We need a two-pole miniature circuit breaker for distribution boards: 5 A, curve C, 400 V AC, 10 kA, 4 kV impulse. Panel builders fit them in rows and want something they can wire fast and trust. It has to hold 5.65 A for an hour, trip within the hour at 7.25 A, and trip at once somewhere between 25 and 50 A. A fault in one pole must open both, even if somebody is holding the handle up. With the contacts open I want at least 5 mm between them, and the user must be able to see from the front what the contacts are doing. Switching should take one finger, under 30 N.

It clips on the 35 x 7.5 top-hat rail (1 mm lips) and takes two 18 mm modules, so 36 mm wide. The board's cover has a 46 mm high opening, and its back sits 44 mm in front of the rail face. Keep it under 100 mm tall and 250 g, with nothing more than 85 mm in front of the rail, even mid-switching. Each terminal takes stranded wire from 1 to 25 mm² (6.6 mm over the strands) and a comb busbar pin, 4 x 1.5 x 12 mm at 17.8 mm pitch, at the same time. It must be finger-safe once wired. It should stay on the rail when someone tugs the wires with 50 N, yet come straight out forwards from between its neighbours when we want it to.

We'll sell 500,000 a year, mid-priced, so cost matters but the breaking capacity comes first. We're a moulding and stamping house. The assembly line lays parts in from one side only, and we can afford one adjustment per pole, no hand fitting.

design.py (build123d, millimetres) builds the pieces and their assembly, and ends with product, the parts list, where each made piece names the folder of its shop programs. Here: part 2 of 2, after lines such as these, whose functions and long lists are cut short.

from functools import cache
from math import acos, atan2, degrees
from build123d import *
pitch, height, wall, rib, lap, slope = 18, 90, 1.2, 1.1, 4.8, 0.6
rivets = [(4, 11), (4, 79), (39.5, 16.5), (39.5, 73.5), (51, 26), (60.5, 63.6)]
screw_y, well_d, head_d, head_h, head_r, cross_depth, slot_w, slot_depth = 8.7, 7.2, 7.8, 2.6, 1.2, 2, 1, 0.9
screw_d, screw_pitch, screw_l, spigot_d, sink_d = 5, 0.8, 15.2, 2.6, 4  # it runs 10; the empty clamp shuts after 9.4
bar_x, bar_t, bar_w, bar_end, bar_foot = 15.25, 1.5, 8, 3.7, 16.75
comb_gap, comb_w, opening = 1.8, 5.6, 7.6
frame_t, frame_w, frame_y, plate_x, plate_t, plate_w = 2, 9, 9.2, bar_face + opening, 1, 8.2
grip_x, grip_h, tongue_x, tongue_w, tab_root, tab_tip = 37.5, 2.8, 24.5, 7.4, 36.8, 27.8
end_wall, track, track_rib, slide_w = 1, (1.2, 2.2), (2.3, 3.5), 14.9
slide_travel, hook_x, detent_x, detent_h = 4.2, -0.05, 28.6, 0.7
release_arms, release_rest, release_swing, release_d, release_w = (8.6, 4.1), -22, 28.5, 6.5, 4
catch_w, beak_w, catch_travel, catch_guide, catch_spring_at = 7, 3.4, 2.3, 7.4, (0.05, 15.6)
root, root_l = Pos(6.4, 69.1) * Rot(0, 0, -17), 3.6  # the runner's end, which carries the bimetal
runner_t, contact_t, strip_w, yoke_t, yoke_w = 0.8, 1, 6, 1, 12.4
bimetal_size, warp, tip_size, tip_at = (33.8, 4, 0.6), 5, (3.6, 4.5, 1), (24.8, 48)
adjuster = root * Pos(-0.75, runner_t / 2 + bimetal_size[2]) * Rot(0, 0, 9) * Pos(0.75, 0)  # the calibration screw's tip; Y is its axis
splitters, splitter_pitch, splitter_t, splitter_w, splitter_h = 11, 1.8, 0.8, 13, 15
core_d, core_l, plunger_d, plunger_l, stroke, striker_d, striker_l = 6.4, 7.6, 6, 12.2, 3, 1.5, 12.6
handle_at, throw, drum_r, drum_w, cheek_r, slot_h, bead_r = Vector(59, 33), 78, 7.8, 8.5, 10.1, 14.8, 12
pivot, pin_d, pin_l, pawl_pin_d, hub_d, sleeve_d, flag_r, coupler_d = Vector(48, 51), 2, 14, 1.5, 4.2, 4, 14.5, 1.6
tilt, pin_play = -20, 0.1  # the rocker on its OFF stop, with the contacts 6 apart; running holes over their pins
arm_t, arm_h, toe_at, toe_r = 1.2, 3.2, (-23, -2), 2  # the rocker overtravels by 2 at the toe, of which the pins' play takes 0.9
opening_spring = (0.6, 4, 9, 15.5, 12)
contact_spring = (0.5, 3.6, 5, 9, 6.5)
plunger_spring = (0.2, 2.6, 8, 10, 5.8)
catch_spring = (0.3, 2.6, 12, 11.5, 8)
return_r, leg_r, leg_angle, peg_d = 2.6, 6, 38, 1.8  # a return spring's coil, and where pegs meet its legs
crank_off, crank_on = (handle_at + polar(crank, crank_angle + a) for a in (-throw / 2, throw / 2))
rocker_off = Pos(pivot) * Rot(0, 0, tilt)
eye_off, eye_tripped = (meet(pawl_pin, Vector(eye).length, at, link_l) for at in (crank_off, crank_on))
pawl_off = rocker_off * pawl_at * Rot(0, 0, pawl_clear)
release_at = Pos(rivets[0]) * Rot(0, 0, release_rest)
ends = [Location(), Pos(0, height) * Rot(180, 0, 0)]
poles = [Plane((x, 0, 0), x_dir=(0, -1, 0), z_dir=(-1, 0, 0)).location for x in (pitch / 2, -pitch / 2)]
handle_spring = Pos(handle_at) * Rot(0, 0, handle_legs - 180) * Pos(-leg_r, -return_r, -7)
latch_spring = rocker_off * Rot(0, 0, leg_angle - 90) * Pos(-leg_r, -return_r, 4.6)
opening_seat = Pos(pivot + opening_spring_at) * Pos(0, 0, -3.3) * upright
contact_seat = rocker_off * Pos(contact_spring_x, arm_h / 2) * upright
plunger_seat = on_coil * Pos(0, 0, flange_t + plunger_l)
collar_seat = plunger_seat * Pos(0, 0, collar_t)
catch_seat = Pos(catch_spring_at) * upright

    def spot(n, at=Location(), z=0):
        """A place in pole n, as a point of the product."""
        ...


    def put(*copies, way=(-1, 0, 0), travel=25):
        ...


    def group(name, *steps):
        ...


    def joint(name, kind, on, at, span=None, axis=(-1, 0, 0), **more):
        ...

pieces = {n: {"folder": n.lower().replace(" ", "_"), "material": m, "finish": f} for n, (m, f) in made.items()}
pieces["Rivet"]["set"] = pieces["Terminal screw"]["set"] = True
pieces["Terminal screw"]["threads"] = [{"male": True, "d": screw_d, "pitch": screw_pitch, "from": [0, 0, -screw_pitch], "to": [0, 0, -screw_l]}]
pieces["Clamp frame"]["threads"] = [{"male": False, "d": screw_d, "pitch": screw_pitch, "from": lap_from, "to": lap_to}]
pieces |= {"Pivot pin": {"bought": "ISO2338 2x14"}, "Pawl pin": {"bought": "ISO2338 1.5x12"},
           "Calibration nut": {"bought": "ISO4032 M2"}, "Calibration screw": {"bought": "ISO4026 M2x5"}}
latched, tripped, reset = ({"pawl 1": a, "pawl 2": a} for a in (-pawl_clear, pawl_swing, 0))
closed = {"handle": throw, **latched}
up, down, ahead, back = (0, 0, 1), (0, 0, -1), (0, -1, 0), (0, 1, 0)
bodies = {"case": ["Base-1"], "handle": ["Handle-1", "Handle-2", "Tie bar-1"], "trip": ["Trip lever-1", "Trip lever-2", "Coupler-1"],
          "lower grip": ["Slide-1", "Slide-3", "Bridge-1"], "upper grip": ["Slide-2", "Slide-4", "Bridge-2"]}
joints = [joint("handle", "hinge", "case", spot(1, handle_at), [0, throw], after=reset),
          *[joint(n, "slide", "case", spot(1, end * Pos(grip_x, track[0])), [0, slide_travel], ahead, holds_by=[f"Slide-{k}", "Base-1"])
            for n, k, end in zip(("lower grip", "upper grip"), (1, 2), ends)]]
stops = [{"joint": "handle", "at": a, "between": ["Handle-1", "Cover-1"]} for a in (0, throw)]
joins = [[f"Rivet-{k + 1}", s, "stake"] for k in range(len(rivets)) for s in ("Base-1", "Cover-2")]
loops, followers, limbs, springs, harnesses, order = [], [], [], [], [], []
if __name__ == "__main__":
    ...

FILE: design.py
    for n in (1, 2):
        a, b = 2 * n - 1, 2 * n  # copies of which a pole has two
        plates = [f"Splitter plate-{(n - 1) * splitters + k + 1}" for k in range(splitters)]
        rocker, contact, pawl, link, plunger = (f"{w} {n}" for w in ("rocker", "contact", "pawl", "link", "plunger"))
        bodies |= {rocker: [f"Rocker-{n}", f"Flag foil-{n}", f"Pawl pin-{n}"], contact: [f"Moving contact-{n}"], pawl: [f"Pawl-{n}"],
                   link: [f"Link-{n}"], plunger: [f"Plunger-{n}", f"Striker-{n}"]}
        # welds are resistance spot welds; solder is silver braze
        joins += [[f"{p}-{n}", f"{q}-{n}", how] for p, q, how in [
            ("Bimetal", "Arc runner", "weld"), ("Fixed contact", "Yoke", "solder"),
            ("Contact tip", "Fixed contact", "solder"), ("Coil", "Fixed contact", "weld"), ("Coil", "Lower bar", "weld"),
            ("Core", "Yoke", "press"), ("Striker", "Plunger", "press"), ("Core", "Bobbin", "press"),
            ("Calibration screw", "Calibration nut", "glue"), ("Flag foil", "Rocker", "glue")]]
        joins += [[f"Arc guide-{k}", f"Arc shield-{k}", "glue"] for k in (a, b)]
        joins += [["Tie bar-1", f"Handle-{n}", "snap"]]
        joins += [[f"Bridge-{e}", f"Slide-{k}", "snap"] for e, k in ((1, a), (2, b))]
        joins += [[p, f"Chute cheek-{k}", "press"] for p in plates for k in (a, b)]
        joints += [joint(link, "hinge", "handle", spot(n, crank_off)),
                   joint(rocker, "hinge", "case", spot(n, pivot)),
                   joint(pawl, "hinge", rocker, spot(n, pawl_off)),
                   joint(contact, "hinge", rocker, spot(n, pivot), [-10.5, 0]),
                   joint(plunger, "slide", "case", spot(n, plunger_seat), [0, stroke], up,
                         after=closed | ({"plunger 1": stroke} if n == 2 else {}))]
        loops += [{"between": [link, pawl], "at": spot(n, eye_off, 3), "axis": [-1, 0, 0]}]
        followers += [{"joint": contact, "between": [f"Moving contact-{n}", f"Contact tip-{n}", f"Trip lever-{n}"], "toward": 1}]
        followers += [{"joint": pawl, "between": [f"Pawl-{n}", f"Trip lever-{n}"], "pushed": True}]
        limbs += [{"name": f"bimetal {n}", "of": f"Bimetal-{n}", "box": [[root_l + 2, -3, -1], [35, 3, 2]], "at": spot(n, root * Pos(2, 0.7)), "axis": [-1, 0, 0], "range": [0, warp],
                   "after": closed | ({"bimetal 1": warp} if n == 2 else {})}]
        harnesses += [{"name": f"Braid {n}", "after": f"Moving contact-{n}", "wires": [[f"L{n}", "hot.1", "arm.1", "0.75 mm2 PTFE brown", 5]],
                       "ends": {"hot": {"on": f"bimetal {n}", "by": "weld", "at": spot(n, root * Pos(26, 1)), "out": [0, 0.65, 0.75]},
                                "arm": {"on": f"Moving contact-{n}", "by": "weld", "at": spot(n, rocker_off * Pos(-16, 0), -arm_t / 2), "out": [0.68, 0.1, 0.72]}},
                       "runs": [["hot", 32, spot(n, (27, 67.5), 0), spot(n, (29.5, 72), -3), spot(n, (34, 68.5), -5.5), spot(n, (33, 62), -4.6), "arm"]]},
                      {"name": f"Root braid {n}", "after": f"Moving contact-{n}", "wires": [[f"L{n}", "bar.1", "root.1", "0.75 mm2 PTFE brown", 5]],
                       "ends": {"bar": {"on": f"Upper bar-{n}", "by": "weld", "at": spot(n, (18.3, height - bar_foot - bar_t / 2), -2.5), "out": [0.4, 0.6, -0.7]},
                                "root": {"on": f"Arc runner-{n}", "by": "weld", "at": spot(n, root * Pos(-root_l / 2, -runner_t / 2), -2.2), "out": [0.6, -0.6, -0.5]}},
                       "runs": [["bar", 16, spot(n, (11.5, 67.5), -5.2), "root"]]}]
        stops += [{"joint": plunger, "at": at, "between": [f"Plunger-{n}", f"{p}-{n}"]} for at, p in ((0, "Bobbin"), (stroke, "Core"))]
        springs += [{"copy": f"{c} spring-{n}", "from": [p, spot(n, at)], "to": [q, spot(n, at, size[-1])]} for c, p, q, at, size in [
            ("Opening", rocker, "case", opening_seat, opening_spring), ("Contact", contact, rocker, contact_seat, contact_spring),
            ("Plunger", plunger, "case", collar_seat, plunger_spring)]]
        springs += [{"copy": f"Return spring-{k}", "from": [p, spot(n, at)], "to": [q, spot(n, at * Pos(0, 2 * return_r), 2.2)]}
                    for k, p, q, at in ((a, "case", "handle", handle_spring), (b, "trip", rocker, latch_spring))]
        for k, end, inward in zip((a, b), ends, (up, down)):
            frame, screw, plate, lever, catch, tab = (f"{w} {k}" for w in ("frame", "screw", "plate", "release", "catch", "detent"))
            axis, across = spot(n, end * Pos(plate_x, screw_y)), [-inward[2], 0, 0]
            bodies |= {frame: [f"Clamp frame-{k}"], screw: [f"Terminal screw-{k}"], plate: [f"Pressure plate-{k}"],
                       lever: [f"Release lever-{k}"], catch: [f"Rail catch-{k}"]}
            joints += [joint(frame, "slide", "case", axis, [0, comb_gap], ahead),
                       joint(screw, "screw", frame, axis, [0, 360 * (opening + comb_gap) / screw_pitch], back, pitch=screw_pitch),
                       joint(plate, "slide", frame, axis, [0, opening + comb_gap], back),
                       joint(lever, "hinge", "case", spot(n, end * release_at), [0, release_swing], across),
                       joint(catch, "slide", "case", spot(n, end * catch_seat), [-catch_travel, 0], inward)]
            limbs += [{"name": tab, "of": f"Slide-{k}", "box": [[tab_tip - 0.1, -1.9, 0], [tab_root - 0.1, 1.9, 3]],
                       "at": spot(n, end * Pos(tab_root - 0.1, sum(track) / 2)), "axis": across, "range": [0, 4]}]
            loops += [{"between": [screw, plate], "at": axis, "axis": list(back)}]
            followers += [{"joint": frame, "between": [f"Pressure plate-{k}", f"{'Lower' if k == a else 'Upper'} bar-{n}"], "pushed": True},
                          {"joint": lever, "between": [f"Release lever-{k}", f"Slide-{k}"], "toward": -1},
                          {"joint": catch, "between": [f"Rail catch-{k}", f"Release lever-{k}"], "toward": 1},
                          {"joint": tab, "between": [tab, f"Base-{n}", f"Cover-{n}"], "toward": -1}]
            springs += [{"copy": f"Catch spring-{k}", "from": ["case", spot(n, end * catch_seat)], "to": [catch, spot(n, end * catch_seat, catch_spring[-1])]}]
            order += [group(f"terminal {k}", put(f"Clamp frame-{k}"), put(f"Pressure plate-{k}", way=-Vector(inward)), put(f"Terminal screw-{k}", way=ahead)),
                      group(f"side {k}", put(f"Arc shield-{k}"), put(f"Arc guide-{k}", way=-Vector(across)))]
        order += [
            group(f"thermal {n}", put(f"Arc runner-{n}"), put(f"Bimetal-{n}", way=up), put(f"Upper bar-{n}", way=up),
                  put(f"Moving contact-{n}"), put(f"@terminal {b}", way=up)),
            group(f"adjuster {n}", put(f"Calibration nut-{n}"), put(f"Calibration screw-{n}", way=(poles[0] * adjuster).y_axis.direction)),
            group(f"magnet {n}", put(f"Fixed contact-{n}"), put(f"Contact tip-{n}", way=up), put(f"Yoke-{n}", way=ahead), put(f"Coil-{n}"),
                  put(f"Lower bar-{n}"), {"put": [f"Bobbin-{n}"], "from": list(down), "travel": 40},
                  *[put(f"{p}-{n}", way=up) for p in ("Plunger", "Striker", "Plunger spring", "Core")], put(f"@terminal {a}", way=down)),
            group(f"chute {n}", put(f"Chute cheek-{a}"), put(*plates), put(f"Chute cheek-{b}")),
            group(f"switch {n}", put(f"Rocker-{n}"), put(f"Flag foil-{n}", way=ahead), *[put(f"{p}-{n}") for p in ("Pawl pin", "Pawl")]),
            *[group(f"release {k}", put(f"Slide-{k}"), put(f"Release lever-{k}", f"Terminal guard-{k}", way=inward)) for k, inward in ((a, up), (b, down))],
            group(f"lid {n}", put(f"Cover-{n}"), put(f"Window-{n}", way=(1, 0, 0))),
            group(f"pole {n}", put(f"Base-{n}"), put(f"Pivot pin-{a}", f"Pivot pin-{b}"), put(f"@side {a}"),
                  *[put(f"@{g} {n}") for g in ("switch", "thermal", "adjuster", "magnet", "chute")],
                  put(f"Contact spring-{n}"), put(f"Opening spring-{n}"), put(f"Trip lever-{n}"), put(f"Return spring-{a}", f"Return spring-{b}"),
                  put(f"Handle-{n}"), put(f"Link-{n}"), put(f"@side {b}"),
                  *[put(f"{p}-{a}", f"{p}-{b}") for p in ("Rail catch", "Catch spring")], put(f"@release {a}"), put(f"@release {b}"), put(f"@lid {n}"))]
    joints += [joint("trip", "hinge", "rocker 1", spot(1, pivot), [-14.5, 0])]  # each lever is sprung on its own rocker; coupled, they are one body
    followers[:0] = [{"joint": "trip", "between": ["Trip lever-1", "Striker-1", "bimetal 1", "Pawl-1"], "toward": 1}]
    # the riveted poles are calibrated through their upper guards, whose key holes are then lacquered shut
    order += [put("@pole 1"), put("Coupler-1"), put("@pole 2"), put(*[f"Rivet-{k + 1}" for k in range(len(rivets))], travel=40),
              put("Tie bar-1", way=Vector(0, -1, 0).rotate(Axis.X, throw / 2)), put("Bridge-1", way=down), put("Bridge-2", way=up)]

    product = {
        "name": "Two-pole miniature circuit breaker C5", "yearly": 500000, "pieces": pieces, "bodies": bodies, "joins": joins,
        "joints": joints, "stops": stops, "loops": loops, "followers": followers, "springs": springs, "order": order,
        "limbs": limbs, "harnesses": harnesses,
        "show": [{"move": move, "seconds": seconds} for move, seconds in [
            ({f"screw {k}": 720 for k in (1, 2, 3, 4)}, 1),  # tighten the terminals
            (closed, 1.5),  # switch on
            ({**closed, "plunger 1": 1.7, "plunger 2": 1.7}, 0.6),  # a short circuit frees the latches
            ({**closed, **tripped, "plunger 1": stroke, "plunger 2": stroke}, 0.4),  # the contacts open with the handle still up
            ({"handle": 0, **reset, "plunger 1": 0, "plunger 2": 0}, 0.7),  # the handle falls and resets
            ({f"screw {k}": 0 for k in (1, 2, 3, 4)}, 0.8),
            ({"lower grip": slide_travel, "upper grip": slide_travel}, 0.6),  # release from the rail
            ({"lower grip": 0, "upper grip": 0}, 0.4)]],
        "spec": {"size": [36, 76, 90], "grams": 220, "volts": 400, "amps": 5, "hz": 50, "ka": 10, "bil_kv": 4, "watts_lost": 1.6, "ip": 20,  # IP20 once wired
                 "work": [{"drive": "handle", "by": "finger", "out": "rocker 1", "travel": -tilt},
                          {"drive": "lower grip", "by": "finger", "out": "catch 1", "travel": 1.9}],
                 "mates": [*[[f"Base-{n}", "DIN foot", spot(n, (0, height / 2)), list(ahead)] for n in (1, 2)],
                           *[[f"Clamp frame-{k}", "comb terminal"] for k in (1, 2, 3, 4)]],
                 "swap": {"pull": list(ahead), "grip": "Slide-1", "release": "lower grip", "live": False, "tools": True}},
    }
